Hand-over note after the visit to a service-robot distributor. They sell to restaurant chains under their own label, and their own technicians do the repairs on site. They want an indoor delivery robot that carries dishes on four open trays from kitchen to table by itself. They plan 2,000 a year.

What they need:
- 10 kg on each tray, all four at once. Each tray takes four 180 mm plates, with at least 140 mm clear from one tray to the next. Dishes are taken from either side, from no lower than 350 mm and no higher than 1,200 mm.
- It passes a 700 mm aisle, and can turn round in it, with 40 mm to spare on each side. Height 1.6 m at most, so that waiters see over it. Empty mass 65 kg at most.
- Fully loaded: 1 m/s, 5 degree ramps and 10 mm door sills. From top speed it stops within 0.6 m on dry tile without lifting a wheel.
- Ten hours on a charge, at a mean draw of 62 W.
- The chains keep their docks and hand chargers, made for 25.6 V packs. The dock's contacts are centred 114 and 142 mm above the floor and its infrared beacon is at 157 mm. The hand charger has a 5.5 x 2.5 mm barrel plug.
- It sees chair legs, table edges and things on the floor. A standing person reaches its emergency stop from any side.
- A screen of at least 13 inches for the guests, and a touch panel for staff.
- Spilt soup must not reach the electronics.
- A plain area of 200 x 300 mm for the label.
- Trays and battery are changed with the robot standing.

We are a plastics and sheet-metal shop. This volume carries plastic moulds but no stamping dies for metal, and assembly is by hand.

## Design

**Four trays in a 700 mm aisle**

The robot has to turn where it stands, so I want a round base with the drive wheels on its centre line. At 500 mm across, with a rubber safety edge round the front, it is 516 mm wide. A rectangular base would give more room inside, but its corners would swing into the aisle. The trays are 418 x 480 mm with 100 mm corners. Their corners reach √(109² + 140²) + 100 = 277 mm from the axis, so a turn sweeps 555 mm.

Four trays at a pitch of 205 mm put the surfaces at 435, 640, 845 and 1,050 mm. I consider hanging them from a single column. Each tray would then load its root with 98 N x 0.21 m = 21 N m. Held at both ends, a bracket sees about 60 N. The guests' screen needs an upright anyway, so there are two: a spine in front and a display upright behind. Left and right stay open.

**Grip with and without dinner on board**

Loaded, the robot weighs 55 + 40 = 95 kg. A 5 degree ramp takes 95 x 9.81 x sin 5° = 81 N, and rolling resistance about 19 N. On a 139 mm wheel that is 100 / 2 x 0.0695 = 3.5 N m each. A 5.5 inch hub motor gives 4.5 N m lasting and 13.5 N m peak, and 1.2 m/s at 165 rpm. It has no gears to hum beside a table.

Drive wheels fixed between castors would hang free over a sill. Wheels pushed down by springs alone would press equally hard empty and loaded. For the loaded case they would take about 280 N off the castors, half the empty weight. So each drive wheel sits on a rocker, with a front castor at its other end. The pivot is 98 mm ahead of the axle, and the trailing castor touches down 50 mm ahead of the pivot. The tyre therefore gets 50/148 of the pivot's load, and payload adds grip. A light spring over the axle adds 21 N (about 1.03 N/mm x 20 mm). I estimate 140 N on each tyre loaded and 100 N empty, to be weighed.

The rocker is milled 6061 aluminium, 30 mm thick. It swings in two composite bushes on a 10 mm shoulder screw. Tyre and castor push on opposite sides of it, so their tilting moments partly cancel; with the loaded robot standing, the worse bush sees about 600 N, or 5 MPa. An 8 mm S355 arm reaches in to the castor: 190 N x 77 mm across its two screw holes, where 31 x 8 mm is left, is 44 MPa. A steel cap presses on the motor shaft's flat. At peak torque the flat's edge pushes with 13.5 / 0.0045 = 3 kN, against roughly 11 kN of clamp from two M6 screws. Rubber rings stop the rocker at 4 degrees of droop and 6.5 of bump.

With only the two top trays loaded, I estimate that a castor lifts at 1.7 m/s². The servo driver therefore holds the wheels' force to 1.5 m/s². That asks 95 x 1.5 = 143 N of two tyres carrying 280 N, a friction of 0.5. A fixed 143 N would brake the robot at 143 / 75 = 1.9 m/s² with two trays loaded, so the limit must follow the load; how the driver learns it is to be worked out.

**Frame and skin**

A 6 mm steel floor plate carries everything and keeps weight low. Four 16 mm steel posts hold an 8 mm aluminium plate above it. The battery, 244 x 122 x 170 mm, lies between the plates in a sheet trough whose walls carry the servo driver and the control board.

Each upright has two 40 x 16 mm aluminium extrusions, with screw ports that take M6 at the ends. A 100 N pull at the canopy, more than twice what lifts a castor of the empty robot, puts 100 x 1.07 / 2 = 54 N m on a spine post: about 40 MPa, and 3.4 kN on each of its two screws.

Under each tray lies a folded 2 mm channel with 20 mm flanges. With 118 N spread over 414 mm, the flanges alone would see 23 MPa. Everything in sheet is laser cut and bent, which needs no stamping dies. The shells are moulded ABS, the trays PC-ABS, and the mouldings that light passes through are polycarbonate. The skirts split front and rear, so each draws straight off its mould and straight off the robot.

For spills, the openings in the base's top have kerbs: 5 mm round the computer's hatch, under a deck cover, and 4 mm round the posts. In the base's side, a watertight acoustic membrane is stuck behind each loudspeaker grille, whose holes would otherwise let soup through to the loudspeaker. The drip edge above the vent slit reaches 1.5 mm past the skirt; a shorter one would drip onto the skirt's top, right in front of the slit.

**What it sees, and how it is stopped**

A planar scanner looks out of a slot 245 mm above the floor, at chair-leg height. It can't see a table top, so two depth cameras sit below it, 152 mm up. One looks 38 degrees up; with its 45 degree field it finds a 720 mm table edge from about 0.32 to 2 m. The other looks 15 degrees down and sees the floor from 0.2 m.

The stop button stands on the canopy, the one place reachable from every side. The driver reads it and brakes at once; 1.2 / 1.5 = 0.8 s is enough on the level, and 0.8 / 0.6 = 1.3 s down a ramp. A delay without software then cuts the drives, and a relay shorts the motor windings. The staff's 7 inch touch screen lies in the canopy's sloping front, and a 15.6 inch portrait display faces the rear.

**Power and leads**

The pack is lithium iron phosphate, 25.6 V and 32 Ah, or 819 Wh. Aged to 80% it holds 655 Wh, and 655 Wh / 62 W = 10.6 h; 25 Ah would last 10.3 h new, but only 8.3 h at that age. Its eight cells, about 148 x 95 x 27 mm each, take 216 x 95 x 148 mm of the case. Dock contacts and barrel socket each sit behind a blocking diode, so they are dead when nothing is plugged in. Motor leads leave through the hollow shafts, with slack for the rockers. The control board's leads to the uprights and the head rise through grommets that lie over no board, then between the posts. Each lit tray has its own short harness and a latching plug at the spine.

**Going together and coming apart**

Rockers, motors and springs go onto the floor plate first, then castors, electrics, sensors and battery. The upper plate follows with its four posts, then skirts, base top, upright covers, brackets and shells. Trays are built on the bench and slid in from the side. The canopy goes on last.

For service, three screws free the rear skirt, which draws back on loose lead loops. Behind it are the fuses and the battery, which slides out once its plugs and rear strap are off. A tray comes off with four side screws and, on the upper three, a plug. The motors drop out below.

**Against the brief**

- Payload: met; with a tray's 118 N all at mid-span the channel sees 2 x 23 = 46 MPa, and with it all on one bracket the ledge sees 118 x 20 / (208 x 2² / 6) = 17 MPa, both of S355's 355. A loaded ramp run is to be tested.
- Plates: met; the floor inside the rim is 409 x 471 mm.
- Clear height between trays: met, 165 mm at the tray plugs and more over the rest of the floor. Above the top tray, the canopy's curve leaves only about 120 mm right at the spine.
- Reach: met, 435 to 1,050 mm.
- Aisle: met, 92 mm a side driving and 72 mm turning.
- Height: met, 1,417 mm over the eye domes.
- Mass: 55.5 kg by budget, which the sums above round to 55; to be weighed. The wheel brakes and the feet named below must fit into the 9.5 kg that are left.
- Speed: met on the level, 1.2 m/s. Down a 5 degree ramp it is held to 0.8 m/s, short of the 1 m/s asked, so that it can stop in time. 1 m/s would take 1² / (2 x 0.6) + 0.86 = 1.7 m/s², where a castor lifts, and so a longer wheelbase. Whether 0.8 m/s will do there is for the buyer to say.
- Ramp: met on torque, 3.5 of 4.5 N m. It needs a friction of 100 / 280 = 0.36, which wet tile may not give; that grip is to be measured, and if it falls short, the rocker's pivot must move back to load the tyres more.
- Sill: missed in part. On ordinary dry tile I expect the loaded robot to need a run-up of about 0.55 m/s; from rest against the sill it may stay there. That is the price of 65 mm castors. The navigation waits a run-up short of each sill until the far side is clear. To the buyer: may the chains lay 5 degree wedges where it still gets stuck?
- Stopping: 1.2² / (2 x 1.5) = 0.48 m on level dry tile, to be tested. The 0.12 m left is 0.1 s at that speed; if sensors and driver take longer to respond, the top speed must come down towards 1 m/s. Wet tile takes about 0.8 m. Down a 5 degree ramp only 0.6 m/s² is left, so the navigation holds it to 0.8 m/s there: 0.8² / (2 x 0.6) = 0.53 m.
- Ten hours at 62 W: 10.6 h by the sum, with a battery aged to 80% and run right down; to be tested. That leaves the wheel brakes named below 655 - 620 = 35 Wh, a mean of 3.5 W. If they draw more, the battery must grow again, which costs mass and room.
- Dock and charger: met; the contacts are at 114 and 142 mm, the receiver at 157 mm, and the socket takes the 5.5 x 2.5 mm plug.
- Sensing and stop: laid out as asked, to be tested.
- Screens: met, 15.6 inches for the guests and 7 for the staff.
- Spills: to be tested; the vent slit in the base's side is open under its drip edge. The USB sockets above it, the main switch, the charge socket and the plugs under the trays aren't sealed; they need caps and drip hoods before release, and the slit a baffle if soup gets in. The membranes behind the grilles may dull the voice, which is to be tried too.
- Label: met; the spine's outside is plain over 240 x 660 mm, though curved.
- Service: met.

Two more needs are missed: to stand on a ramp with the drives cut, and to withstand a push. There is no friction brake, so with the drives cut the loaded robot creeps down a ramp at about 0.2 m/s and must not be left on one. Each drive wheel needs a spring-applied brake of well over 81 / 2 x 0.0695 = 2.8 N m, closing only once the robot stands or has slowed to that creep. If the battery drops out at speed, a store of current must hold it open until then. The brake's place in or beside the hub, its current and that store are to be worked out. And empty, a push of little more than 40 N at the top tray lifts a castor, by estimate. A wider base would help, but the aisle allows only about 50 mm more on each side, which would not cure it. Steel feet under the floor plate's rim, just clear of sills and ramps, must catch it as it leans; the push they then withstand, loaded and empty, is to be worked out and tested. So are their places and height: they have to touch before the safety edge, which lies further out and only 18 mm up, and still clear a 10 mm sill taken at a run. The model below has neither the brakes nor the feet, and can't be released without them.

design.py (build123d, millimetres) builds the pieces and their assembly, and ends with product, the parts list, where each made piece names the folder of its shop programs. Its other words: bodies: what moves as one, the first standing still; joins: how the copies of a body hold; joints: a tree, each at 0 in the pose drawn; stops: copies that meet at the end of a range; rolls: how it runs on the floor; springs: their two ends; cables: drawn only; order: each copy with the way it comes from, and how far; show: about six seconds of the product at work; along: threaded on before the wire is fixed; carries: the load of its use; yearly: how many are made in a year; spec: the ratings, loads, sizes and flows of such a product; drives: what moves each axis; tools: tool points with their payload. Part 1 of 4:

FILE: design.py
"""Four-tray restaurant delivery robot. The spine and the direction of travel are at -x, the display at +x."""

import functools
import math

from build123d import *


# ---- Mouldings
WALL = 3
THIN = 2.5
SEAM = 0.3  # gap between two shells
BOSS_D, PILOT_D, TAPPER_HOLE = 6.4, 2.3, 3.2  # for 2.9 tapping screws
CLEAR = {3: 3.4, 4: 4.5, 5: 5.5, 6: 6.6, 10: 10.5}  # ISO 273 clearance holes
PITCH = {3: 0.5, 4: 0.7, 5: 0.8, 6: 1, 8: 1.25, 10: 1.5}

# ---- Base, outside
BASE_R = 250
SKIRT_WALL, SKIRT_TAPER = 3.5, 0.05
SKIRT_R = BASE_R - SKIRT_WALL  # inside
SKIRT_Z, SEAM_Z, TOP_Z = 35, 320, 388
TOP_R, TOP_EDGE, TOP_DRAFT = 248.5, 4.5, 1
SLOT_Z, SLOT_H, SLOT_DRAFT = 245, 36, 1  # scanner slot, at its ends
SLOT_END_X, SLOT_OPEN_Y, SLOT_SWEEP = -10, 172, 35  # its back walls run in at this angle
RIM_Z, RIM_TOP, RIM_R = 25, 62, 247
BUMPER_Z, BUMPER_R = 18, 258  # the rubber safety edge on the bumper
EDGE_LEAD_ANGLE, EDGE_LEAD_HOLE = 114, 4
BAND_DEEP, REAR_BAND, FRONT_BAND = 0.8, (245, 17, 110), (202, 15, -48)  # sunk bands: z, height, x of their ends
BAND_CORNER = 5
FRONT_BAND_Y = 100  # they stop beside the camera window
RIM_SCREW_ANGLE, RIM_SCREW_Z = 92.5, 56  # at the front skirt's lower corners
DOCK_W, DOCK_H, DOCK_Z, DOCK_FLOOR_X = 124, 76, 129, 231
DOCK_SCREWS = [(y, DOCK_Z + z) for y in (-48, 48) for z in (-20, 20)]
DOCK_OPENING, DOCK_OPENING_Z = (80, 56), 135  # the way to the contacts
CONTACT_L, CONTACT_W, CONTACT_T, CONTACT_X = 42, 9, 8.5, 248.5
CONTACT_ZS, CONTACT_PITCH = (114, 142), 26
TERMINAL_SLEEVE_D = 4.5  # the terminal is clamped on metal
INFRARED_Z, INFRARED_D, INFRARED_PITCH = 157, 6, 22
INFRARED_YS = [(k - 1.5) * INFRARED_PITCH for k in range(4)]
INFRARED_X, INFRARED_BAR, INFRARED_EYE = 243, (76, 8, 6), 4.5  # the receiver behind the four windows
DIMPLE_D, DIMPLE_DEEP = 3, 0.8  # between the contacts
CAMERA_Y, CAMERA_Z, CAMERA_X = 45, 152, -222
CAMERA_TILTS = (38, -15)  # one looks up at table edges, one down at the floor
PANE_W, PANE_H, PANE_Z = 176, 78, 165
SWITCH_Z, SWITCH_ANGLE, SWITCH_HOLE, SOCKET_ANGLE, SOCKET_HOLE = 354, 152, 20, 143, 12.2  # in the outer wall of the base top
SEAM_SCREW_ANGLE = 87.5  # at the rear skirt's top corners
LUG_W, LUG_DRAFT, LUG_PLAY, LUGS = 24, 0.6, 0.6, [(205, 112), (120, 198)]  # skirt lugs, mirrored to all four quarters
FINGER_L, FINGER_W, FINGER_T, FINGER_PLAY = 12, 7, 2, 0.15  # ribs that reach across each seam, behind the other skirt
FINGER_ZS = {-1: (140, 210, 290), 1: (110, 175, 278)}  # of the front and the rear skirt
GRILLE_Z, GRILLE_PITCH, GRILLE_RINGS, GRILLE_HOLE = 354, 5, 4, 2.2
MEMBRANE_D, MEMBRANE_T = 52, 0.5  # behind each grille, against spills
USB_Z, USB_ANGLE, USB_EARS = 342, 5.2, 28
VENT_W, VENT_H = 86, 5  # slit under the USB sockets
EAVE_W, EAVE_R = 98, 251.5  # the drip edge above it reaches past the rear skirt
DECK_R, DECK_CHORD_X, DECK_H = 208, 140, 10
WELLS = [(x, y) for x in (-110, 110) for y in (-130, 130)]  # base top to upper plate
DECK_SCREWS = [(x, y) for x in (-110, 110) for y in (-60, 60)]
HATCH, KERB, KERB_W = (180, 200), 5, 12  # under the deck cover, the way to the navigation computer; its kerb keeps spills out
POST_KERB, POST_KERB_T = 4, 2  # so do those round the posts

# ---- Trays
TRAY_L, TRAY_W, TRAY_CORNER = 418, 480, 100
TRAY_RIM, TRAY_LOW_RIM, TRAY_FLOOR, TRAY_RIB = 18, 10, 5, 7  # the ribs stand this far below the edge
TRAY_FIRST, TRAY_PITCH = 427, 205
TRAY_ZS = [TRAY_FIRST + k * TRAY_PITCH for k in range(4)]
TRAY_SCREWS = [(x, y) for x in (-140, 140) for y in (-90, 90)]
RIB_PITCH, RIB_T, RIB_DRAFT, RIB_RUN_OUT, LEAD_X = 40, 1.6, 0.6, 90, -53  # the ribs are notched for the lights' leads
LIGHT_L, LIGHT_W, LIGHT_H, LIGHT_Y, LIGHT_DROP = 110, 16, 9, 229, 4
LIGHT_BOARD_L, LIGHT_BOARD_W, LIGHT_HOLES, LIGHT_PLUG_X, BOARD_T = 132, 16, 122, -36, 1.6
TRAY_SOCKET, TRAY_SOCKET_BACK, TRAY_SOCKET_MOUTH, TRAY_PLUG_END = (14, 6), 7, 10, 17  # the lights' connector, from the back of a tray bracket
CONNECTOR_WALL, CONNECTOR_PLAY, CONNECTOR_PITCH, BARB = 0.9, 0.1, 3, 0.6

# ---- Uprights
INNER_X = 210.5  # the faces toward the trays
POST_X = INNER_X + WALL
SPINE_R, SPINE_TOP, SPINE_EDGE, SPINE_GAP = 248, 1050, 4, 1.8
DISPLAY_W, DISPLAY_TOP, DISPLAY_X, DISPLAY_FOOT_X, DISPLAY_CORNER = 240, 1070, 236, 223, 14
APRON_Z, APRON_SLOPE = 666, 45
GLASS_W, GLASS_H, GLASS_T, GLASS_Z = 212, 376, 2, 860
TAPE_T = 0.8
LEDGE_X = DISPLAY_X - GLASS_T - TAPE_T
LCD_W, LCD_H, LCD_T = 202, 352, 3.8  # 15.6 inch panel
GUSSET = 32
COVER_SCREW_ZS = [TRAY_ZS[0] + 45, TRAY_ZS[1] - 45, TRAY_ZS[2] - 45, TRAY_ZS[3] - 45]
SPINE_SCREW_Y, DISPLAY_SCREW_Y = 86, 110
MIDDLE_SCREW_ZS = COVER_SCREW_ZS[1:3]  # on the spine cover's centre line
MIDDLE_TUBE = 14  # there the cover reaches out to the shell's bosses
DISPLAY_DRIVER_Z, DISPLAY_DRIVER_HOLES, DISPLAY_BOSS_H = 540, (40, 80), 8

# ---- Canopy
HEAD_DRAFT, HEAD_TOP = 0.7, 1381
SHOULDER_R, SHOULDER_ANGLE, FLANK_R, TIP_R = 110, 39, 276, 136  # its plan: four arcs a side, the first is the spine's
UNDER_Z, UNDER_SLOPE, THROAT_R = 1293, 24.7, 90  # the underside, on the robot's axis
BROW_X, BROW_SLOPE, BROW_R = -46, 39, 200  # where the top breaks to the front
CAP_T, CAP_LIP = 3.5, 5
PANEL_INSET, PANEL_FROM_X = 20, -140
BUTTON_X, BUTTON_D, BUTTON_HOLE = 74, 22, 22.5
STOP_X, STOP_HOLE = 96, 16.2
STOP_DISH_D, STOP_DISH = 38, 5  # the button stands in a dish
CANOPY_LIGHT_X, CANOPY_LIGHT_Y, CANOPY_LIGHT_L, CANOPY_LIGHT_W = -75, 160, 86, 11
EYE_X, EYE_Y, EYE_H, EYE_R, EYE_CONE, EYE_LEAN = 43, 86, 32, 24, 30, 14
LENS_L, LENS_W, LENS_X = 34, 26, -10
EYE_SCREW_Y, EYE_BOARD, EYE_BOARD_X, EYE_PLUG_X, EYE_LEAD_X = 19, (24, 46), -3, -4, 22
TOUCH_X, TOUCH_GLASS, TOUCH_LCD, TOUCH_TAPE_W = -150, (179, 114, 1.8), (164, 97, 4), 5  # 7 inch touch screen
TOUCH_LEDGE = CAP_T - TOUCH_GLASS[2] - TAPE_T
SPINE_POST_TOP, SHELF_Z, HEAD_T = 1218, 1306, 6  # the head bracket: undersides of its foot and its shelf, thickness
THROAT_BOSS, ARM_BOSS = (-198, 61), (-4, 160)  # the shell hangs on these, by 3.9 tapping screws
HEAD_BOSSES = [(x, s * y, z) for (x, y), z in ((THROAT_BOSS, SPINE_POST_TOP), (ARM_BOSS, SHELF_Z)) for s in (-1, 1)]
LID_FRONT, LID_TIP, LID_TIP_Z = [(-209, -48), (-209, 48)], [(125, -40), (125, 40)], HEAD_TOP - 3  # the top's sunk screws

# ---- Chassis
PLATE_T, UPPER_T, PLATE_R = 6, 8, 242
FLOOR_Z, UPPER_Z = 96, 298  # undersides
FLOOR_TOP, UPPER_TOP = FLOOR_Z + PLATE_T, UPPER_Z + UPPER_T
SPACER_D, SPACERS = 16, [(x, s * y) for x, y in ((-132, 48), (183, 140)) for s in (-1, 1)]  # the battery slides out between the rear ones
SHEET, THICK_SHEET = 2, 3
POST_W, POST_T, POST_Y, POST_PORT, POST_WALL = 40, 16, 50, 14, 2.5  # extrusion with two screw ports
DISPLAY_POST_TOP = 1045
SUPPORT_L, SUPPORT_W, SUPPORT_EDGE, SUPPORT_BOLT = 414, 226, 20, 19
SUPPORT_SCREW_X, SUPPORT_SCREW_DROP, SUPPORT_SLOT = 188, 13.5, 8  # slots take up the posts' distance
BRACKET_W, BRACKET_LOW, BRACKET_LEDGE, BRACKET_EAR, BRACKET_EAR_W, BRACKET_PLAY = 208, 11, 20, 30, 15, 0.3
STANDOFF_HOLE = {3: 4.2, 4: 7.1, 5: 7.1}  # self-clinching standoffs
CABLE_HOLE = 21  # in the spine cover, behind each tray socket
EAR_W, EAR_R, EAR_THREAD, EAR_DRILL = 36, SKIRT_R - 0.05, 10, 13  # the skirts are screwed to ears of the plates
HANGER_R, HANGER_W, HANGER_TIP, HANGER_FOOT, HANGER_HOLES = SKIRT_R - 3.3, 32, 14, 19, [(-9, -13), (9, -13)]  # the skirt brackets, from their faces
FRONT_CASTOR, REAR_CASTOR = (-168, 74), (141, 120)  # as far out as they can swivel inside the skirts; the front ones ride on the rockers
CASTORS = [(x, s * y) for x, y in (FRONT_CASTOR, REAR_CASTOR) for s in (-1, 1)]
CASTOR_STEM, CASTOR_STEM_L, CASTOR_SPACER_D, CASTOR_WINDOW = 10, 35, 25, 28  # the front nuts move in windows of the floor plate
CASTOR_D, CASTOR_W, CASTOR_WHEEL_W, CASTOR_TYRE, CASTOR_TRAIL, CASTOR_H = 65, 46, 16, 7, 20, 80
WHEEL_D, WHEEL_W, WHEEL_Y = 139, 50, 195  # 5.5 inch hub servo motor
AXLE_Z, SHAFT_D, SHAFT_FLAT = WHEEL_D / 2, 15, 6
CARRIER_Y, CARRIER_T, CARRIER_LEG = 151, 30, 48  # a rocker: the drive wheel behind its pivot and a castor ahead of it share what the pivot carries
CARRIER_UNDER, CARRIER_WAIST, CARRIER_TOP, CARRIER_STEP_X = -10, 13, 24.5, -33  # from the axle
CAP_SCREW_X, CAP_GAP, AXLE_CAP_T = 16, 0.5, 8
PIVOT_X, PIVOT_L, PIVOT_PLAY = -98, 40, 0.3  # level with the axle; play along it
CARRIER_NOSE, CASTOR_ARM_X, CASTOR_ARM_W, CASTOR_ARM_T, ARM_SCREW_XS = -150, -114, 36, 8, (-140, -124)  # the castor arm lies against a shoulder of the carrier
PIN_D, PIN_FIT, PIN_THREAD, PIN_THREAD_L, PIN_NECK = 10, 0.04, 8, 13, 2.8  # ISO 7379 shoulder screws, f9
BUSH_D, BUSH_L, BUSH_FLANGE, BUSH_FLANGE_T = 12, 12, 18, 1  # ISO 3547 flanged bush, in an H7 bore
BLOCK_L, BLOCK_UNDER, BLOCK_WEB, BLOCK_CHEEK, BLOCK_SCREW_Y = 24, 11.5, 10, 14, 9
DOWEL_D, DOWEL_L, DOWEL_Y, DOWEL_IN, DOWEL_SLIP = 4, 12, 19, 7, 4.1
LIMIT_X, LIMIT_L, LIMIT_D, LIMIT_HOLE, LIMIT_WASHER = -44, 50, 10, 15, (25, 1.5)  # a sleeve through the carrier, bolted through the floor plate, carries both buffers
BUFFER_BORE, BUFFER_D, DROOP_BUFFER_T, BUMP_BUFFER_T = 9.5, 22, 9, 6
DROOP, BUMP = 4, 6.5  # degrees; the foot of a 5 degree ramp takes 3.1 of droop, a 10 mm sill 4.6 of bump
SPRING_D, SPRING_WIRE, SPRING_COILS, SPRING_FREE, SPRING_FITTED = 28, 2, 9, 78, 58  # 21 N more on the drive wheel; a stronger one would lighten the castors
SEAT_D, SEAT_T, SEAT_PEG, SEAT_SPIGOT = 30, 3, 8, 6
SPRING_Z = AXLE_Z + CARRIER_TOP + SEAT_T
SEAT_Z = SPRING_Z + SPRING_FITTED
BRIDGE_SPAN, BRIDGE_W, BRIDGE_FOOT, BRIDGE_SCREW_X = 112, 30, 22, 69
BATTERY, BATTERY_X, BATTERY_PLAY = (244, 122, 170), 17, 0.5
BATTERY_SOCKET, BATTERY_SOCKET_Y, BATTERY_SOCKET_Z = (10, 32, 26), 41, 135  # two on its rear face
PAD_FREE, PAD_T = 3, 2  # the foam is squeezed by a third
STRAP_W, STRAP_FOOT, STRAP_HOOK, STRAP_HOLES = 40, 38, 50, (15, 29)
CRADLE_L, CRADLE_H = 236, 110
CRADLE_Y = BATTERY[1] / 2 + BATTERY_PLAY  # inside of its walls, which carry the servo driver and the control board
UNITS_Z, STANDOFF_H = 160, 8
DRIVER_X, DRIVER, DRIVER_HOLES = 55, (97, 150, 31), (87, 90)
DRIVER_SOCKETS = {"left": (26, 22), "right": (26, -22), "supply": (-5, -55), "bus": (-5, 55)}
CONTROL_X, CONTROL, CONTROL_HOLES = 50, (84, 160), (74, 150)
PLUGS = {  # on the control board
    "supply": (-8, -57), "computer": (34, -14), "display": (34, -1), "head": (34, 9), "stop": (34, 23), "button": (34, 36), "infrared": (34, 47), "charge": (34, 59),
    "relays": (-34, -18), "driver": (-34, 1), "battery": (-34, 16), "bumper": (-34, 40),
    **{f"light {k + 1}": (15 * k - 22.5, 72) for k in range(4)}}
RELAYS, FUSES, DIODES_AT = [(155, -91), (-95, -90)], [(200, -95), (175, 100), (200, 95)], (148, 88)  # all beside the battery's way out
RELAY_TAB, FUSE_HOLES, DIODE_HOLES, DIODE_TERMINALS = 22, 34, 30, (13, 15)  # the diodes' case is SOT-227
SENSOR_X, SENSOR_L, SENSOR_W, SENSOR_Z = -180, 68, 204, 188
SENSOR_SCREWS = [(x, y) for x in (-190, -160) for y in (-115, 115)]
SCANNER_X, SCANNER_W, SCANNER_D, SCANNER_HOLES = -184, 60, 54, (48, 48)
CAMERA, CAMERA_TAPS = (26, 80, 20), [(19, -10), (19, 10)]
STAND_X, STAND_FOOT, STAND_WEB, STAND_TAB_W, STAND_SCREW_X = -186, 26, 20, 34, -170  # the cameras' bracket
WELL_Z, WELL_H, WELL_BACK_X = 219, 51, -146
WELL_SCREWS = [(x, y) for x in (-192, -165) for y in (-76, 76)]
COMPUTER, COMPUTER_HOLES = (120, 150, 42), (80, 140)
SPEAKER_Y, SPEAKER_HOLES, SPEAKER_SCREWS = 232, (33, 33), [(x, y) for y in (-215, 215) for x in (-18, 18)]
GROMMET_HOLE = 24
FLOOR_GROMMET, UPPER_GROMMETS = (-50, -97), [(-122, 0), (20, 115), (75, 115), (-95, 88)]  # none lies over a board
CLIP_AT, CLIP_D, CLIP_W, CLIP_T, CLIP_REACH = (FLOOR_GROMMET[0], -18), 13, 10, 1.2, 14  # holds the motor leads under the floor plate
INTERFACE, INTERFACE_HOLES, INTERFACE_X, INTERFACE_STANDOFF = (72, 110), (36, 100), -24, 12
HEAD_W, HEAD_BEND_X, ARM_W = 146, -176, 24
DOCK_LOOP_W, DOCK_LOOP_H, DOCK_LOOP_XS = 30, 125, (185, 222)  # service loops in the rear skirt's leads
LID_LOOP_W, LID_LOOP_L = 20, 60  # and in those of the canopy's top

LOW = (Align.CENTER, Align.CENTER, Align.MIN)
HIGH = (Align.CENTER, Align.CENTER, Align.MAX)
SIDES = (-1, 1)
FAR = 700


def tan(degrees):
    return math.tan(math.radians(degrees))


def sin(degrees):
    return math.sin(math.radians(degrees))


def cos(degrees):
    return math.cos(math.radians(degrees))


def grid(size, x=0, y=0):
    """The four corners of a hole pattern."""
    return [(x + a * size[0] / 2, y + b * size[1] / 2) for a in SIDES for b in SIDES]


def facing(point, way, x_dir=None):
    return Location(Plane(origin=point, z_dir=way, x_dir=x_dir))


def radial(angle, r, z):
    """On a circle about the robot's axis, z outward."""
    return facing((r * cos(angle), r * sin(angle), z), (cos(angle), sin(angle), 0))


def block(x0, x1, y0, y1, z0, z1):
    return Solid.make_box(abs(x1 - x0), abs(y1 - y0), abs(z1 - z0), Plane((min(x0, x1), min(y0, y1), min(z0, z1))))


def drum(r, z0, z1):
    return Solid.make_cylinder(r, z1 - z0, Plane((0, 0, z0)))


def peg(point, way, d, length, draft=0.0):
    """A boss or a core pin; with draft it grows along its way."""
    plane = Plane(origin=point, z_dir=way)
    return Solid.make_cone(d / 2, d / 2 + length * tan(draft), length, plane) if draft else Solid.make_cylinder(d / 2, length, plane)


def pilot(point, way, deep):
    """A cored hole for a 2.9 tapping screw."""
    return peg(point, way, PILOT_D + 0.1, deep, -0.6)


def slot(point, side, width, length, deep):
    """An upright slot through a wall that is square to x."""
    with BuildPart() as part:
        with BuildSketch(wall_plane(*point, side)):
            SlotOverall(length, width, rotation=90)
        extrude(amount=deep)
    return part.part


def prism(plane, points, length, rounds=(), taper=0):
    """A polygon drawn out along the plane's normal; rounds: (corner, radius)."""
    with BuildPart() as part:
        with BuildSketch(plane) as outline:
            with BuildLine():
                Polyline(*points, close=True)
            make_face()
            for k, radius in rounds:
                fillet(outline.vertices().sort_by_distance((*points[k], 0))[0], radius)
        extrude(amount=length, dir=plane.z_dir, taper=taper)
    return part.part


def across(points, rounds=()):
    """A side view (x, z) drawn out across the whole robot."""
    return prism(Plane.XZ.offset(-FAR), points, 2 * FAR, rounds)


def pad(plane, w, h, r, length, taper=0):
    """A rounded rectangle drawn out along the plane's normal."""
    with BuildPart() as part:
        with BuildSketch(plane):
            RectangleRounded(w, h, r)
        extrude(amount=length, taper=taper)
    return part.part


def turned(points):
    """A half section (r, z) turned about z."""
    with BuildPart() as part:
        with BuildSketch(Plane.XZ):
            with BuildLine():
                Polyline(*points, close=True)
            make_face()
        revolve(axis=Axis.Z)
    return part.part


def wall_plane(x, y, z, side=1):
    """A plane square to x, its own x along the robot's y."""
    return Plane(origin=(x, y, z), x_dir=(0, side, 0), z_dir=(side, 0, 0))


# ================================================================ Base shells


def slot_wedge(grow=0.0):
    """The scanner slot's height, opening to the front."""
    near, far = SLOT_H / 2 + grow, SLOT_H / 2 + grow + (BASE_R + 10) * tan(SLOT_DRAFT)
    return across([(SLOT_END_X + 10, SLOT_Z - near), (SLOT_END_X + 10, SLOT_Z + near), (SLOT_END_X - BASE_R, SLOT_Z + far), (SLOT_END_X - BASE_R, SLOT_Z - far)])


def sweep_x(y, grow=0.0):
    """Where the slot's back wall lies at y."""
    return SLOT_END_X - (BASE_R - abs(y)) * tan(SLOT_SWEEP) + grow / cos(SLOT_SWEEP)


def slot_pocket(side, grow=0.0, inward=0.0):
    """One end of the slot, where it has a floor, a roof and a back wall."""
    y0, y1, y2 = SLOT_OPEN_Y - 3 - inward, SLOT_OPEN_Y + 4 - inward, BASE_R + 4
    plan = [(-BASE_R - 5, side * y0), (sweep_x(y1, grow), side * y1), (sweep_x(y2, grow), side * y2), (-BASE_R - 5, side * y2)]
    return prism(Plane.XY.offset(SLOT_Z - SLOT_H), plan, 2 * SLOT_H) & slot_wedge(grow)


def lug(side, x, y, seat_z, way):
    """A tongue at a plate's rim: under it (way -1) or over it (way 1)."""
    tip, root, slope = x - 5, x + 50, tan(LUG_DRAFT)
    rim_x = math.sqrt(PLATE_R**2 - (abs(y) - LUG_W / 2) ** 2)
    section = [(u, (rim_x - u) * slope) for u in (tip, root)] + [(u, WALL + (u - x - 3.8) * slope) for u in (root, tip)]
    half = [(tip, LUG_W / 2), (root, LUG_W / 2 + 0.8)]
    plan = prism(Plane.XY, [(side * u, y + v) for u, v in half + [(u, -v) for u, v in half[::-1]]], TOP_Z, [(0, 1.5), (3, 1.5)])
    return across([(side * u, seat_z + way * v) for u, v in section]) & plan & drum(BASE_R - 1, 0, TOP_Z)


def finger(side, s, z):
    """A flat rib that runs out of a skirt's wall and on behind the other skirt, with a lead-in at its tip."""
    root, outer, inner = 62, SKIRT_R - FINGER_PLAY, SKIRT_R - FINGER_W
    grow = (root + FINGER_L) * tan(LUG_DRAFT)
    plan = [(root, inner - grow), (-FINGER_L, inner), (-FINGER_L, inner + FINGER_W / 2), (-FINGER_L / 2, outer - 0.1), (SEAM / 2, outer), (SEAM / 2, BASE_R), (root, BASE_R)]
    section = [(-FINGER_L, -FINGER_T / 2), (root, -FINGER_T / 2 - grow), (root, FINGER_T / 2 + grow), (-FINGER_L, FINGER_T / 2)]
    return across([(side * u, z + v) for u, v in section]) & prism(Plane.XY, [(side * u, s * v) for u, v in plan], TOP_Z) & drum(BASE_R - 1, 0, TOP_Z)


def skirt(side):
    """Half of the drum. Its tongues slide onto both plates, its fingers interlock with the other half's, and it is screwed from outside."""
    with BuildPart() as part:
        with Locations((0, 0, SKIRT_Z)):
            Cone(BASE_R, BASE_R - SKIRT_TAPER, SEAM_Z - SKIRT_Z, align=LOW)
            Cone(SKIRT_R + SKIRT_TAPER / 2, SKIRT_R - SKIRT_TAPER / 2, SEAM_Z - SKIRT_Z, align=LOW, mode=Mode.SUBTRACT)
        add([lug(side, x, s * y, z, way) for x, y in LUGS for s in SIDES for z, way in ((FLOOR_Z, -1), (UPPER_TOP + LUG_PLAY, 1))])
        add(block(side * SEAM / 2, side * FAR, -FAR, FAR, 0, FAR), mode=Mode.INTERSECT)
        add([finger(side, s, z) for s in SIDES for z in FINGER_ZS[side]])
    return part.part


def pane_prism(grow=0.0, draft=0.0):
    return pad(wall_plane(-225, 0, PANE_Z, -1), PANE_W + 2 * grow, PANE_H + 2 * grow, 8 + grow, 30, draft)


FLOOR_MID, UPPER_MID = FLOOR_Z + PLATE_T / 2, UPPER_Z + UPPER_T / 2
FRONT_SCREWS = [(180, FLOOR_MID), (180, UPPER_MID)]  # angle, z
SEAM_SCREWS = [(s * SEAM_SCREW_ANGLE, UPPER_MID) for s in SIDES]
RIM_SCREWS = [(s * RIM_SCREW_ANGLE, RIM_SCREW_Z) for s in SIDES]


def skirt_holes(screws):
    return [radial(angle, BASE_R, z) * drum(CLEAR[3] / 2, -SKIRT_WALL - WALL - 1, 1) for angle, z in screws]


def band(z, high, end_x):
    """A shallow band round a skirt, from its ends outward."""
    floor, half = BASE_R - BAND_DEEP, high / 2 - BAND_DEEP
    groove = turned([(floor, z - half), (floor + 2, z - half - 2), (floor + 2, z + half + 2), (floor, z + half)])
    middle = Plane(origin=(end_x + math.copysign(BASE_R, end_x), FAR, z), x_dir=(1, 0, 0), z_dir=(0, -1, 0))
    return groove & pad(middle, 2 * BASE_R, high + 1, BAND_CORNER, 2 * FAR)


def make_front_skirt(drilled=True):
    with BuildPart() as part:
        add(skirt(-1))
        add(slot_wedge() & block(-FAR, -100, -SLOT_OPEN_Y - 1, SLOT_OPEN_Y + 1, 0, FAR), mode=Mode.SUBTRACT)
        for s in SIDES:
            add(slot_pocket(s, SKIRT_WALL) & drum(BASE_R - 1, 0, TOP_Z))
            add(slot_pocket(s, inward=6), mode=Mode.SUBTRACT)
        add(pane_prism(), mode=Mode.SUBTRACT)
        add(band(*FRONT_BAND) - block(-FAR, 0, -FRONT_BAND_Y, FRONT_BAND_Y, 0, FAR), mode=Mode.SUBTRACT)
        if drilled:
            add(skirt_holes(FRONT_SCREWS + RIM_SCREWS), mode=Mode.SUBTRACT)
    return part.part


def dock_pocket(grow=0.0):
    """The recess in the rear skirt that the dock panel closes."""
    return pad(wall_plane(DOCK_FLOOR_X - grow, 0, DOCK_Z), DOCK_W + 2 * grow, DOCK_H + 2 * grow, 8 + grow, 25, taper=-1.5)


def make_rear_skirt(drilled=True):
    with BuildPart() as part:
        add(skirt(1))
        add(dock_pocket(THIN) & drum(BASE_R - 1, 0, TOP_Z))
        add(dock_pocket(), mode=Mode.SUBTRACT)
        add(pad(wall_plane(DOCK_FLOOR_X - 5, 0, DOCK_OPENING_Z), *DOCK_OPENING, 6, 10), mode=Mode.SUBTRACT)
        for y, z in DOCK_SCREWS:
            add(peg((DOCK_FLOOR_X - 5, y, z), (1, 0, 0), TAPPER_HOLE, 10), mode=Mode.SUBTRACT)
        add(peg((DOCK_FLOOR_X - 5, 0, FLOOR_MID), (1, 0, 0), CLEAR[3] + 0.4, 10), mode=Mode.SUBTRACT)
        add(band(*REAR_BAND), mode=Mode.SUBTRACT)
        if drilled:
            add(skirt_holes(SEAM_SCREWS), mode=Mode.SUBTRACT)
    return part.part


def dock_cup(grow=0.0):
    """Sinks the rear skirt's lower screw; grown by its wall, it stands on the recess's floor."""
    return peg((DOCK_FLOOR_X + THIN - grow, 0, FLOOR_MID), (1, 0, 0), 7 + 1.6 * grow, 25, 1)


def make_dock_panel():
    with BuildPart() as part:
        add(drum(BASE_R, 0, TOP_Z) - drum(BASE_R - THIN, 0, TOP_Z))
        add(pad(wall_plane(DOCK_FLOOR_X - 5, 0, DOCK_Z), DOCK_W - SEAM, DOCK_H - SEAM, 8, 30), mode=Mode.INTERSECT)
        for y, z in DOCK_SCREWS:
            add(peg((DOCK_FLOOR_X, y, z), (1, 0, 0), BOSS_D - 0.4, 20, 1) & drum(BASE_R - 1, 0, TOP_Z))
            add(pilot((DOCK_FLOOR_X, y, z), (1, 0, 0), 11.2), mode=Mode.SUBTRACT)
        add(dock_cup(THIN) & drum(BASE_R - 1, 0, TOP_Z))
        add([dock_cup(), peg((DOCK_FLOOR_X, 0, FLOOR_MID), (1, 0, 0), CLEAR[3] + 0.4, 5)], mode=Mode.SUBTRACT)
        add(peg((BASE_R - DIMPLE_DEEP, 0, sum(CONTACT_ZS) / 2), (1, 0, 0), DIMPLE_D, 2, 5), mode=Mode.SUBTRACT)
        for z in CONTACT_ZS:  # a flat bed for each contact
            add(pad(wall_plane(CONTACT_X - THIN, 0, z), CONTACT_L + 5, CONTACT_W + 5, CONTACT_W / 2 + 2, 2))
            add(pad(wall_plane(CONTACT_X, 0, z), CONTACT_L + 0.5, CONTACT_W + 0.5, CONTACT_W / 2 - 0.4, 5), mode=Mode.SUBTRACT)
            for s, d in zip(SIDES, (CLEAR[3], TERMINAL_SLEEVE_D + 0.2)):
                add(peg((DOCK_FLOOR_X, s * CONTACT_PITCH / 2, z), (1, 0, 0), d, 20), mode=Mode.SUBTRACT)
        for y in INFRARED_YS:  # a short tube behind each window
            add(peg((INFRARED_X, y, INFRARED_Z), (1, 0, 0), INFRARED_D + 3, 10, 1) & drum(BASE_R - 1, 0, TOP_Z))
            add(peg((INFRARED_X, y, INFRARED_Z), (1, 0, 0), INFRARED_D + 0.2, 10, 1), mode=Mode.SUBTRACT)
    return part.part


def make_camera_window():
    with BuildPart() as part:
        add((drum(BASE_R, 0, TOP_Z) - drum(SKIRT_R - 1.5, 0, TOP_Z)) & pane_prism(3))
        add(drum(BASE_R + 1, 0, TOP_Z) - drum(SKIRT_R, 0, TOP_Z) - pane_prism(-0.1, 0.6), mode=Mode.SUBTRACT)  # leaves the flange that is taped in
        add(drum(BASE_R - 2, 0, TOP_Z) & pane_prism(-2, 0.6), mode=Mode.SUBTRACT)
    return part.part


def rim(side, foot_z):
    """Half a ring under a skirt; its upstand is taped inside the skirt."""
    inner = SKIRT_R
    foot = [(RIM_R - 3, foot_z), (RIM_R + 0.8, foot_z), (RIM_R + 0.6, SKIRT_Z)]
    with BuildPart() as part:
        add(turned([*foot, (inner, SKIRT_Z), (inner - 0.3, RIM_TOP), (inner - 3, RIM_TOP), (inner - 3.4, SKIRT_Z - WALL)]))
        add(block(side * SEAM, side * FAR, -FAR, FAR, 0, FAR), mode=Mode.INTERSECT)
    return part.part


EDGE_LEAD = radial(EDGE_LEAD_ANGLE, RIM_R + 0.7, (BUMPER_Z + SKIRT_Z) / 2)


def make_bumper(drilled=True):
    with BuildPart() as part:
        add(rim(-1, BUMPER_Z))
        if drilled:
            add(skirt_holes(RIM_SCREWS) + [EDGE_LEAD * drum(EDGE_LEAD_HOLE / 2, -6, 1)], mode=Mode.SUBTRACT)
    return part.part


def make_bottom_rim():
    with BuildPart() as part:
        add(rim(1, RIM_Z))
    return part.part


def top_body(inset=0.0):
    with BuildPart() as part:
        with BuildSketch(Plane.XY.offset(SEAM_Z + SEAM - inset)):
            Circle(TOP_R - inset)
        extrude(amount=TOP_Z - SEAM_Z - SEAM, taper=TOP_DRAFT)
        fillet(part.edges().sort_by(Axis.Z)[-1], TOP_EDGE - inset)
    return part.part


def well(x, y, grow=0.0):
    return peg((x, y, UPPER_TOP + WALL - grow * WALL / THIN), (0, 0, 1), 13 + 2 * grow, TOP_Z - UPPER_TOP - WALL + (1 if grow < THIN else 1.5), 1.5)


def grille(side):
    """The pins of one loudspeaker grille."""
    spots = [(0, 0)] + [(k * GRILLE_PITCH * cos(60 * n / k), k * GRILLE_PITCH * sin(60 * n / k)) for k in range(1, GRILLE_RINGS + 1) for n in range(6 * k)]
    return [peg((x, side * (TOP_R - 8), GRILLE_Z + z), (0, side, 0), GRILLE_HOLE, 12) for x, z in spots]


def top_wall(a, z, inset=0.0):
    """On the base top's wall, z outward."""
    r = TOP_R - (z - SEAM_Z) * tan(TOP_DRAFT) - inset
    return facing((r * cos(a), r * sin(a), z), (cos(a) * cos(TOP_DRAFT), sin(a) * cos(TOP_DRAFT), sin(TOP_DRAFT)), (-sin(a), cos(a), 0))


SWITCH_PLACE, SOCKET_PLACE = top_wall(SWITCH_ANGLE, SWITCH_Z), top_wall(SOCKET_ANGLE, SWITCH_Z)
PANEL_HOLES = [(SWITCH_PLACE, SWITCH_HOLE), (SOCKET_PLACE, SOCKET_HOLE)]


def usb_place(side, inset=0.0):
    return top_wall(side * USB_ANGLE, USB_Z, inset)


def usb_windows():
    return [pad(wall_plane(TOP_R - 10, usb_place(s, 1.5).position.Y, USB_Z), 15, 7.5, 1, 14) for s in SIDES]


def usb_screws():
    return [usb_place(s, 0.26) * Pos(e * USB_EARS / 2, 0, 0) for s in SIDES for e in SIDES]


def kerb(inset=0.0):
    wide = KERB_W - inset
    return pad(Plane.XY.offset(TOP_Z - WALL), HATCH[0] + 2 * wide, HATCH[1] + 2 * wide, 20 + wide, KERB + WALL - inset, 2)


POST_MID = POST_X + POST_T / 2
POST_OPENING = (POST_T + 1, 2 * POST_Y + POST_W + 3)


def make_base_top(drilled=True):
    with BuildPart() as part:
        add(top_body())
        add(top_body(WALL), mode=Mode.SUBTRACT)
        for x, y in WELLS:
            add(well(x, y, THIN))
            add(well(x, y), mode=Mode.SUBTRACT)
            add(peg((x, y, UPPER_Z), (0, 0, 1), CLEAR[4] + 1, 20), mode=Mode.SUBTRACT)
        for x, y in DECK_SCREWS:
            add(peg((x, y, TOP_Z - 11), (0, 0, 1), BOSS_D, 9, 1))
            add(peg((x, y, TOP_Z - 12), (0, 0, 1), PILOT_D, 13), mode=Mode.SUBTRACT)
        add(kerb())
        add(kerb(WALL), mode=Mode.SUBTRACT)
        with BuildSketch(Plane.XY.offset(TOP_Z + KERB)):  # the hatch, the posts and the cables between them
            with GridLocations(2 * POST_MID, 0, 2, 1):
                RectangleRounded(*POST_OPENING, 2)
            RectangleRounded(*HATCH, 20)
        extrude(amount=-WALL - KERB, mode=Mode.SUBTRACT)
        for s in SIDES:
            foot = Plane((s * POST_MID, 0, TOP_Z))
            add(pad(foot, *(v + 2 * POST_KERB_T for v in POST_OPENING), 2 + POST_KERB_T, POST_KERB, 1))
            add(pad(foot, *POST_OPENING, 2, POST_KERB, -1), mode=Mode.SUBTRACT)
        eave_z = SEAM_Z + VENT_H + 1
        add(turned([(TOP_R - 1, eave_z), (EAVE_R, eave_z), (EAVE_R, eave_z + 1), (TOP_R - 1, eave_z + 2.5)]) & block(0, FAR, -EAVE_W / 2, EAVE_W / 2, 0, FAR))
        add(across([(TOP_R - 20, SEAM_Z - 1), (TOP_R + 5, SEAM_Z - 1), (TOP_R + 5, SEAM_Z + VENT_H), (TOP_R - 20, SEAM_Z + VENT_H)]) & block(0, FAR, -VENT_W / 2, VENT_W / 2, 0, FAR), mode=Mode.SUBTRACT)
        add(grille(-1) + grille(1) + usb_windows(), mode=Mode.SUBTRACT)
        if drilled:
            add([at * drum(CLEAR[3] / 2, -6, 2) for at in usb_screws()] + [at * drum(hole / 2, -6, 2) for at, hole in PANEL_HOLES], mode=Mode.SUBTRACT)
    return part.part


def deck_body(inset=0.0):
    with BuildPart() as part:
        with BuildSketch(Plane.XY.offset(TOP_Z - inset)):
            Circle(DECK_R - inset)
            with Locations((DECK_CHORD_X - inset, 0)):
                Rectangle(FAR, FAR, align=(Align.MIN, Align.CENTER), mode=Mode.SUBTRACT)
        extrude(amount=DECK_H, taper=8)
        fillet(part.edges().group_by(Axis.Z)[-1], THIN + 0.5 - inset)
    return part.part


def deck_cup(x, y, grow=0.0):
    return peg((x, y, TOP_Z + THIN - grow), (0, 0, 1), 8 + 2 * grow, DECK_H - 1 - (0 if grow else 1), 3)


def make_deck_cover():
    with BuildPart() as part:
        add(deck_body())
        add(deck_body(THIN), mode=Mode.SUBTRACT)
        for x, y in DECK_SCREWS:
            add(deck_cup(x, y, THIN))
            add(deck_cup(x, y), mode=Mode.SUBTRACT)
            add(peg((x, y, TOP_Z - 1), (0, 0, 1), TAPPER_HOLE + 0.6, 5), mode=Mode.SUBTRACT)
    return part.part


def well_plan(inset=0.0, out=0.0):
    """The scanner well seen from above: its back follows the slot's."""
    y, back = SLOT_OPEN_Y - 5 + out, WELL_BACK_X + THIN - inset
    flat = (back - sweep_x(0, THIN - inset)) / tan(SLOT_SWEEP)
    return [(-BASE_R, -y), (sweep_x(y, THIN - inset), -y), (back, -flat), (back, flat), (sweep_x(y, THIN - inset), y), (-BASE_R, y)]


def well_room(inset):
    return prism(Plane.XY.offset(WELL_Z + inset), well_plan(inset, 4), WELL_H + 2, taper=-1)


def well_ends():
    """Its open ends lean outward by 4 degrees."""
    low, high = ((SLOT_OPEN_Y - 5 + (z - WELL_Z - WELL_H) * tan(4), z) for z in (WELL_Z - 10, WELL_Z + WELL_H + 10))
    return prism(Plane.YZ.offset(-FAR), [low, high, (-high[0], high[1]), (-low[0], low[1])], 2 * FAR)


def make_scanner_well():  # the dark room behind the slot
    with BuildPart() as part:
        add(prism(Plane.XY.offset(WELL_Z), well_plan(), WELL_H, taper=-1))
        add(well_room(THIN), mode=Mode.SUBTRACT)
        add(drum(SKIRT_R - 1.5, 0, TOP_Z) & well_ends(), mode=Mode.INTERSECT)
        for x, y in WELL_SCREWS:  # legs
            add(peg((x, y, SENSOR_Z), (0, 0, 1), 12, WELL_Z - SENSOR_Z + 1, 1.5))
            add(peg((x, y, SENSOR_Z + THIN), (0, 0, 1), 8, WELL_Z - SENSOR_Z + 1, 1.5), mode=Mode.SUBTRACT)
            add(peg((x, y, SENSOR_Z - 1), (0, 0, 1), CLEAR[3], 5), mode=Mode.SUBTRACT)
        add(peg((SCANNER_X, 0, WELL_Z - 1), (0, 0, 1), SCANNER_D + 3, THIN + 2), mode=Mode.SUBTRACT)
    return part.part


# ================================================================ Trays and their lights


def tray_body(inset, z0, z1, draft):
    return pad(Plane.XY.offset(z0), TRAY_L - 2 * inset, TRAY_W - 2 * inset, TRAY_CORNER - inset, z1 - z0, draft)


LIGHT_SCREWS = [(x, y) for y in (-LIGHT_Y, LIGHT_Y) for x in (-LIGHT_HOLES / 2, LIGHT_HOLES / 2)]


def make_tray():
    with BuildPart() as part:
        add(tray_body(0, 0, TRAY_RIM, 1.5))
        add(tray_body(4.4, TRAY_FLOOR + WALL, TRAY_RIM + 1, -3), mode=Mode.SUBTRACT)
        add(tray_body(WALL, -1, TRAY_FLOOR, 1.5), mode=Mode.SUBTRACT)
        for a in SIDES:  # the rim is low round the corners
            for b in SIDES:
                centre = (a * (TRAY_L / 2 - TRAY_CORNER + 60), b * (TRAY_W / 2 - TRAY_CORNER + 60), TRAY_LOW_RIM)
                add(pad(Plane(centre), 120, 120, 1, TRAY_RIM, -3), mode=Mode.SUBTRACT)
        root = RIB_T / 2 + (TRAY_FLOOR + TRAY_RIB) * tan(RIB_DRAFT)
        rib = [(-RIB_T / 2, -TRAY_RIB), (RIB_T / 2, -TRAY_RIB), (root, TRAY_FLOOR + 0.5), (-root, TRAY_FLOOR + 0.5)]
        ribs = [prism(Plane.XZ.offset(-TRAY_W / 2), [(RIB_PITCH * (k - 4.5) + u, z) for u, z in rib], TRAY_W) for k in range(10)]
        ribs += [prism(Plane.YZ.offset(-TRAY_L / 2), [(y + u, z) for u, z in rib], TRAY_L) for y in (-180, -90, 0, 90, 180)]
        slope = prism(Plane.YZ.offset(-TRAY_L), [(-TRAY_W / 2, 1), (RIB_RUN_OUT - TRAY_W / 2, -TRAY_RIB), (TRAY_W / 2 - RIB_RUN_OUT, -TRAY_RIB), (TRAY_W / 2, 1), (TRAY_W / 2, 9), (-TRAY_W / 2, 9)], 2 * TRAY_L)
        notch = across([(LEAD_X - 2.6, -TRAY_RIB - 1), (LEAD_X + 2.6, -TRAY_RIB - 1), (LEAD_X + 2, 0), (LEAD_X - 2, 0)])
        add((Part() + ribs & tray_body(1.5, -TRAY_RIB - 1, TRAY_RIM, -1) & slope) - notch)
        for spots, drop in ((TRAY_SCREWS, TRAY_RIB), (LIGHT_SCREWS, LIGHT_DROP)):
            add([peg((x, y, -drop), (0, 0, 1), BOSS_D - 0.4, TRAY_FLOOR + drop + 0.5, 1) for x, y in spots])
            add([pilot((x, y, -drop), (0, 0, 1), TRAY_FLOOR + drop + 1) for x, y in spots], mode=Mode.SUBTRACT)
    return part.part


FLANGE_T = 2


def trough(length, width, deep, inset=0.0):
    with BuildPart() as part:
        add(pad(Plane(origin=(0, 0, inset), z_dir=(0, 0, -1), x_dir=(1, 0, 0)), length - 2 * inset, width - 2 * inset, width / 2 - 1 - inset, deep, 2))
        fillet(part.edges().group_by(Axis.Z)[0], 3 - inset)
    return part.part


def make_tray_diffuser():
    """Hangs under its board, whose underside is z = 0."""
    with BuildPart() as part:
        add(trough(LIGHT_L, LIGHT_W + 2, LIGHT_H))
        add(pad(Plane.XY.offset(-FLANGE_T), LIGHT_BOARD_L, LIGHT_W + 2.4, 3, FLANGE_T))
        add(trough(LIGHT_L, LIGHT_W + 2, LIGHT_H, 1.6), mode=Mode.SUBTRACT)
        with Locations((-LIGHT_HOLES / 2, 0), (LIGHT_HOLES / 2, 0)):
            Hole(TAPPER_HOLE / 2)
    return part.part


CANOPY_BOSS_H = 7.5


def make_canopy_diffuser():
    """Its flange lies in the canopy at z = 0; the bar stands through the underside."""
    with BuildPart() as part:
        add(trough(CANOPY_LIGHT_L, CANOPY_LIGHT_W, WALL + 3))
        add(pad(Plane.XY, LIGHT_BOARD_L, LIGHT_W + 2, 3, FLANGE_T))
        add(trough(CANOPY_LIGHT_L, CANOPY_LIGHT_W, WALL + 3, 1.6), mode=Mode.SUBTRACT)
        add(pad(Plane.XY.offset(1.6), CANOPY_LIGHT_L - 3.2, CANOPY_LIGHT_W - 3.2, CANOPY_LIGHT_W / 2 - 2.6, 1), mode=Mode.SUBTRACT)
        for s in SIDES:
            add(peg((s * LIGHT_HOLES / 2, 0, FLANGE_T + CANOPY_BOSS_H), (0, 0, -1), BOSS_D - 0.6, CANOPY_BOSS_H + 1, 1))
            add(pilot((s * LIGHT_HOLES / 2, 0, FLANGE_T + CANOPY_BOSS_H), (0, 0, -1), 12), mode=Mode.SUBTRACT)
    return part.part


def circuit_board(size, holes, hole_d):
    with BuildPart() as part:
        with BuildSketch():
            RectangleRounded(*size, 2)
            with Locations(*holes):
                Circle(hole_d / 2, mode=Mode.SUBTRACT)
        extrude(amount=BOARD_T)
    return part.part


def make_light_board():
    return circuit_board((LIGHT_BOARD_L, LIGHT_BOARD_W), [(s * LIGHT_HOLES / 2, 0) for s in SIDES], TAPPER_HOLE)


def make_eye_board():
    return circuit_board(EYE_BOARD, [(0, s * EYE_SCREW_Y) for s in SIDES], TAPPER_HOLE)


def make_control_board():
    return circuit_board(CONTROL, grid(CONTROL_HOLES), TAPPER_HOLE)


# ================================================================ Uprights

BOLT_ZS = [z - TRAY_RIB - SUPPORT_BOLT for z in TRAY_ZS]


def cover_holes(side, screw_y, cable_zs):
    """Slots take up the long mouldings' shrinkage."""
    x = side * (INNER_X - 1)
    slots = [(y, z, 8, 11) for y in (-POST_Y, POST_Y) for z in BOLT_ZS]  # for the tray brackets' standoffs
    slots += [(y, z, TAPPER_HOLE + 0.2, 5) for y in (-screw_y, screw_y) for z in COVER_SCREW_ZS]
    half = POST_OPENING[1] / 2 + POST_KERB_T + 1
    notch = block(x, side * FAR, -half, half, 0, TOP_Z + POST_KERB + 0.5)  # over the base top's kerb
    cable_holes = [peg((x, 0, z), (side, 0, 0), CABLE_HOLE, WALL + 2) for z in cable_zs]
    return [slot((x, y, z), side, width, length, WALL + 2) for y, z, width, length in slots] + cable_holes + [notch]


def cover_bosses(side, screw_y, room):
    """Bosses in an upright's shell, and their pilot holes."""
    spots = [(side * POST_X, y, z) for y in (-screw_y, screw_y) for z in COVER_SCREW_ZS]
    return [peg(p, (side, 0, 0), BOSS_D - 0.4, 40, 0.7) & room(1) for p in spots], [pilot(p, (side, 0, 0), 40) & room(THIN - 0.3) for p in spots]


SPINE_HALF = math.sqrt((SPINE_R - SPINE_EDGE) ** 2 - (INNER_X + SPINE_EDGE) ** 2) + SPINE_EDGE


def spine_body():
    with BuildPart() as part:
        with BuildSketch(Plane.XY.offset(TOP_Z)) as section:
            Circle(SPINE_R)
            with Locations((-INNER_X, 0)):
                Rectangle(FAR, FAR, align=(Align.MIN, Align.CENTER), mode=Mode.SUBTRACT)
            fillet(section.vertices(), SPINE_EDGE)
        extrude(amount=SPINE_TOP - SPINE_GAP - TOP_Z)
    return part.part


def make_spine_shell():
    bosses, pilots = cover_bosses(-1, SPINE_SCREW_Y, lambda inset: drum(SPINE_R - inset, 0, HEAD_TOP))
    with BuildPart() as part:
        add(spine_body())
        add(block(-POST_X, 0, -FAR, FAR, 0, HEAD_TOP), mode=Mode.SUBTRACT)
        lip = SPINE_HALF - WALL
        add(drum(SPINE_R - WALL, 0, HEAD_TOP) & prism(Plane.XY, [(-POST_X + 1, -lip), (-POST_X + 1, lip), (-SPINE_R, lip - 2), (-SPINE_R, 2 - lip)], HEAD_TOP), mode=Mode.SUBTRACT)
        add(bosses)
        add(pilots, mode=Mode.SUBTRACT)
        for z in MIDDLE_SCREW_ZS:
            top = (-POST_X - MIDDLE_TUBE, 0, z)
            add(peg(top, (-1, 0, 0), BOSS_D - 0.4, 40, 0.7) & drum(SPINE_R - 1, 0, HEAD_TOP))
            add(pilot(top, (-1, 0, 0), SPINE_R + top[0] - WALL), mode=Mode.SUBTRACT)
    return part.part


def make_spine_cover():
    with BuildPart() as part:
        add(spine_body())
        add(block(-POST_X, 0, 0.8 - SPINE_HALF, SPINE_HALF - 0.8, 0, HEAD_TOP), mode=Mode.INTERSECT)
        add(cover_holes(-1, SPINE_SCREW_Y, BOLT_ZS[1:]), mode=Mode.SUBTRACT)
        for z in MIDDLE_SCREW_ZS:
            tip = (-POST_X - MIDDLE_TUBE, 0, z)
            add(peg(tip, (1, 0, 0), BOSS_D + 0.4, MIDDLE_TUBE + 1, 0.7))
            add(peg(tip, (1, 0, 0), TAPPER_HOLE + 0.8, MIDDLE_TUBE + WALL, -0.6), mode=Mode.SUBTRACT)
    return part.part


def display_outline(x, inset, length, taper):
    """Rounded above; it runs on below the foot."""
    high = DISPLAY_TOP - TOP_Z + 60
    return pad(wall_plane(x, 0, DISPLAY_TOP - high / 2), DISPLAY_W - 2 * inset, high - 2 * inset, DISPLAY_CORNER - inset, length, taper)


@functools.cache
def display_body(inset=0.0):
    face, back = DISPLAY_X - inset, POST_X - inset
    with BuildPart() as part:
        add(display_outline(back, inset - inset * tan(1.5), 30, 1.5))
        foot = DISPLAY_FOOT_X - inset - 70 * (DISPLAY_X - DISPLAY_FOOT_X) / (APRON_Z - TOP_Z)
        add(across([(0, TOP_Z - 70), (foot, TOP_Z - 70), (face, APRON_Z), (face, HEAD_TOP), (0, HEAD_TOP)], [(2, 800)]), mode=Mode.INTERSECT)
        add(block(0, FAR, -FAR, FAR, TOP_Z - 10, HEAD_TOP), mode=Mode.INTERSECT)
        front = [e for f in part.faces() if f.normal_at().X > 0.9 for e in f.edges() if abs(e.center().Y) > 100 or e.center().Z > DISPLAY_TOP - 10]
        fillet(front, 5 - inset)
        shelf = APRON_Z - inset / cos(APRON_SLOPE)  # the apron bulges to the base's circle
        add(drum(TOP_R - 1 - inset, TOP_Z - 10, APRON_Z + 10) & across([(back + 5, 0), (DISPLAY_X + 30, 0), (DISPLAY_X + 30, shelf - 30 * tan(APRON_SLOPE)), (face - 1, shelf + (inset + 1) * tan(APRON_SLOPE)), (back + 5, shelf)]) & block(0, FAR, -113 + inset, 113 - inset, 0, FAR))
    return part.part

def make_display_shell():
    bosses, pilots = cover_bosses(1, DISPLAY_SCREW_Y, display_body)
    with BuildPart() as part:
        add(display_body())
        add(display_body(THIN), mode=Mode.SUBTRACT)
        add(block(0, FAR, -FAR, FAR, 0, TOP_Z), mode=Mode.SUBTRACT)
        add(pad(wall_plane(LEDGE_X - 2, 0, GLASS_Z), GLASS_W + 4, GLASS_H + 4, 3, 3, -1))  # ledge for the glass
        add(bosses)
        add(pad(wall_plane(LEDGE_X, 0, GLASS_Z), GLASS_W + 1.2, GLASS_H + 1.2, 2.6, 5), mode=Mode.SUBTRACT)
        add(pad(wall_plane(DISPLAY_X - 8, 0, GLASS_Z), LCD_W + 1.2, LCD_H + 1.2, 1, 10), mode=Mode.SUBTRACT)
        add([p - block(LEDGE_X - 2, FAR, -FAR, FAR, APRON_Z, HEAD_TOP) for p in pilots], mode=Mode.SUBTRACT)
    return part.part


def make_display_cover():
    with BuildPart() as part:
        add(display_outline(INNER_X, 0, WALL, 0))
        fillet(part.faces().sort_by(Axis.X)[0].edges(), 1.5)
        for s in SIDES:  # gussets at the foot
            y = s * (DISPLAY_W / 2 - 4)
            plan = prism(Plane.XY, [(INNER_X + 1, y - 1.3), (INNER_X + 1, y + 1.3), (INNER_X - GUSSET, y + 0.8), (INNER_X - GUSSET, y - 0.8)], FAR)
            add(plan & across([(INNER_X + 1, TOP_Z), (INNER_X + 1, TOP_Z + GUSSET - 1), (INNER_X - GUSSET + 2, TOP_Z + 1.5), (INNER_X - GUSSET + 2, TOP_Z + 0.5)]))
        add(block(0, FAR, -FAR, FAR, 0, TOP_Z), mode=Mode.SUBTRACT)
        add(cover_holes(1, DISPLAY_SCREW_Y, ()), mode=Mode.SUBTRACT)
        for y, z in grid(DISPLAY_DRIVER_HOLES, 0, DISPLAY_DRIVER_Z):
            add(peg((POST_X + DISPLAY_BOSS_H, y, z), (-1, 0, 0), BOSS_D - 0.6, DISPLAY_BOSS_H + 1, 1))
            add(pilot((POST_X + DISPLAY_BOSS_H, y, z), (-1, 0, 0), DISPLAY_BOSS_H + 0.6), mode=Mode.SUBTRACT)
    return part.part


# ================================================================ Canopy


def egg(inset):
    """The canopy's plan: the spine's arc, a shoulder, a flank and the tip."""
    shoulder = Vector(-cos(SHOULDER_ANGLE), sin(SHOULDER_ANGLE)) * (SPINE_R - SHOULDER_R)
    flank = shoulder - Vector(0, FLANK_R - SHOULDER_R)
    tip = Vector(flank.X + math.sqrt((FLANK_R - TIP_R) ** 2 - flank.Y**2), 0)
    turn = math.degrees(math.atan2(-flank.Y, tip.X - flank.X))
    with BuildSketch() as plan:
        with BuildLine():
            CenterArc((0, 0), SPINE_R - inset, 180 - SHOULDER_ANGLE, 2 * SHOULDER_ANGLE)
            CenterArc(tip, TIP_R - inset, -turn, 2 * turn)
            for s in SIDES:
                CenterArc((shoulder.X, s * shoulder.Y), SHOULDER_R - inset, s * 90, s * (90 - SHOULDER_ANGLE))
                CenterArc((flank.X, s * flank.Y), FLANK_R - inset, s * turn, s * (90 - turn))
        make_face()
    return plan.sketch


@functools.cache
def egg_cone(inset=0.0, draft=HEAD_DRAFT, at=SPINE_TOP):
    """The plan drawn upward; it has its inset at the height at."""
    z0, z1 = SPINE_TOP - 20, HEAD_TOP + 40
    with BuildPart() as part:
        with BuildSketch(Plane.XY.offset(z0)):
            add(egg(inset + (at - z0) * tan(draft)))
        extrude(amount=z1 - z0, taper=-draft)
    return part.part


def under_z(x, inset=0.0):
    return UNDER_Z + x * tan(UNDER_SLOPE) + inset / cos(UNDER_SLOPE)


def under_place(x, y, inset=0.0):
    """On the canopy's underside, z into the canopy."""
    return facing((x, y, under_z(x)), (-sin(UNDER_SLOPE), 0, cos(UNDER_SLOPE)), (cos(UNDER_SLOPE), 0, sin(UNDER_SLOPE))) * Pos(0, 0, inset)


def above_underside(inset=0.0):
    z0 = SPINE_TOP - 30
    x0 = -INNER_X - inset - 30 * tan(HEAD_DRAFT)
    x1 = (x0 + (under_z(0, inset) - z0) * tan(HEAD_DRAFT)) / (1 - tan(HEAD_DRAFT) * tan(UNDER_SLOPE))
    return across([(x0, z0), (x1, under_z(x1, inset)), (400, under_z(400, inset)), (-400, under_z(400, inset)), (-400, z0)], [(1, THROAT_R + inset)])


def brow_z(x, out=0.0):
    return HEAD_TOP + (x - BROW_X) * tan(BROW_SLOPE) + out / cos(BROW_SLOPE)


def below_top(out=0.0):
    corner = BROW_X - out * tan(BROW_SLOPE / 2)
    return across([(-400, brow_z(-400, out)), (corner, HEAD_TOP + out), (400, HEAD_TOP + out), (400, 900), (-400, 900)], [(1, BROW_R + out)])


@functools.cache
def head_body(inset=0.0):
    with BuildPart() as part:
        add(egg_cone(inset))
        add(above_underside(inset), mode=Mode.INTERSECT)
        low, high = part.part.bounding_box().min.Z + 1, part.part.bounding_box().max.Z - 1
        under = [f for f in part.faces() if f.geom_type != GeomType.CONE and low < f.center().Z < high]
        fillet([e for f in under for e in f.edges() if abs(e.center().Y) > 1 or e.center().X > 0], SPINE_EDGE - inset)
    return part.part


def canopy_light_slots():
    ends = CANOPY_LIGHT_L * cos(UNDER_SLOPE) + 2.4
    return [pad(Plane((CANOPY_LIGHT_X - WALL / 2 * sin(UNDER_SLOPE), s * CANOPY_LIGHT_Y, SPINE_TOP)), ends, CANOPY_LIGHT_W + 0.5, 4, 300) for s in SIDES]


def make_canopy_shell(drilled=True):
    with BuildPart() as part:
        add(head_body())
        add(head_body(WALL), mode=Mode.SUBTRACT)
        add(below_top(), mode=Mode.INTERSECT)
        add(block(-FAR, FAR, -FAR, FAR, 0, SPINE_TOP), mode=Mode.SUBTRACT)
        seam = egg_cone(PANEL_INSET, 0) - egg_cone(PANEL_INSET + 1.4, 0) - above_underside(0.7)
        add(seam & block(PANEL_FROM_X, FAR, -FAR, FAR, 0, 2 * FAR), mode=Mode.SUBTRACT)
        for s in SIDES:  # a rib ties each arm's boss to the side wall
            x, y = ARM_BOSS
            add(prism(Plane.XZ.offset(-s * y - 15 * (s + 1)), [(x - 0.8, SHELF_Z - 1), (x + 0.8, SHELF_Z - 1), (x + 1, SHELF_Z - 19), (x - 1, SHELF_Z - 19)], 30) & head_body(1))
        for spots, d, hole in ((HEAD_BOSSES, 7.6, 3.3), ([(x, y, LID_TIP_Z) for x, y in LID_TIP], BOSS_D - 0.4, PILOT_D + 0.1)):
            add([peg(top, (0, 0, -1), d, 50, 0.5) & above_underside(1) for top in spots])
            add([peg(top, (0, 0, -1), hole, 50, -0.5) & above_underside(WALL - 0.3) for top in spots], mode=Mode.SUBTRACT)
        add(canopy_light_slots(), mode=Mode.SUBTRACT)
        if drilled:
            add(under_place(BUTTON_X, 0) * drum(BUTTON_HOLE / 2, -2, WALL + 2), mode=Mode.SUBTRACT)
    return part.part


CAP_Z = HEAD_TOP + CAP_T
EYE_SCREWS = [(EYE_X + EYE_BOARD_X, s * EYE_Y + e * EYE_SCREW_Y) for s in SIDES for e in SIDES]


def touch_place(out=0.0):
    """On the underside of the canopy top's slope, z outward."""
    return facing((TOUCH_X, 0, brow_z(TOUCH_X)), (-sin(BROW_SLOPE), 0, cos(BROW_SLOPE)), (0, -1, 0)) * Pos(0, 0, out)
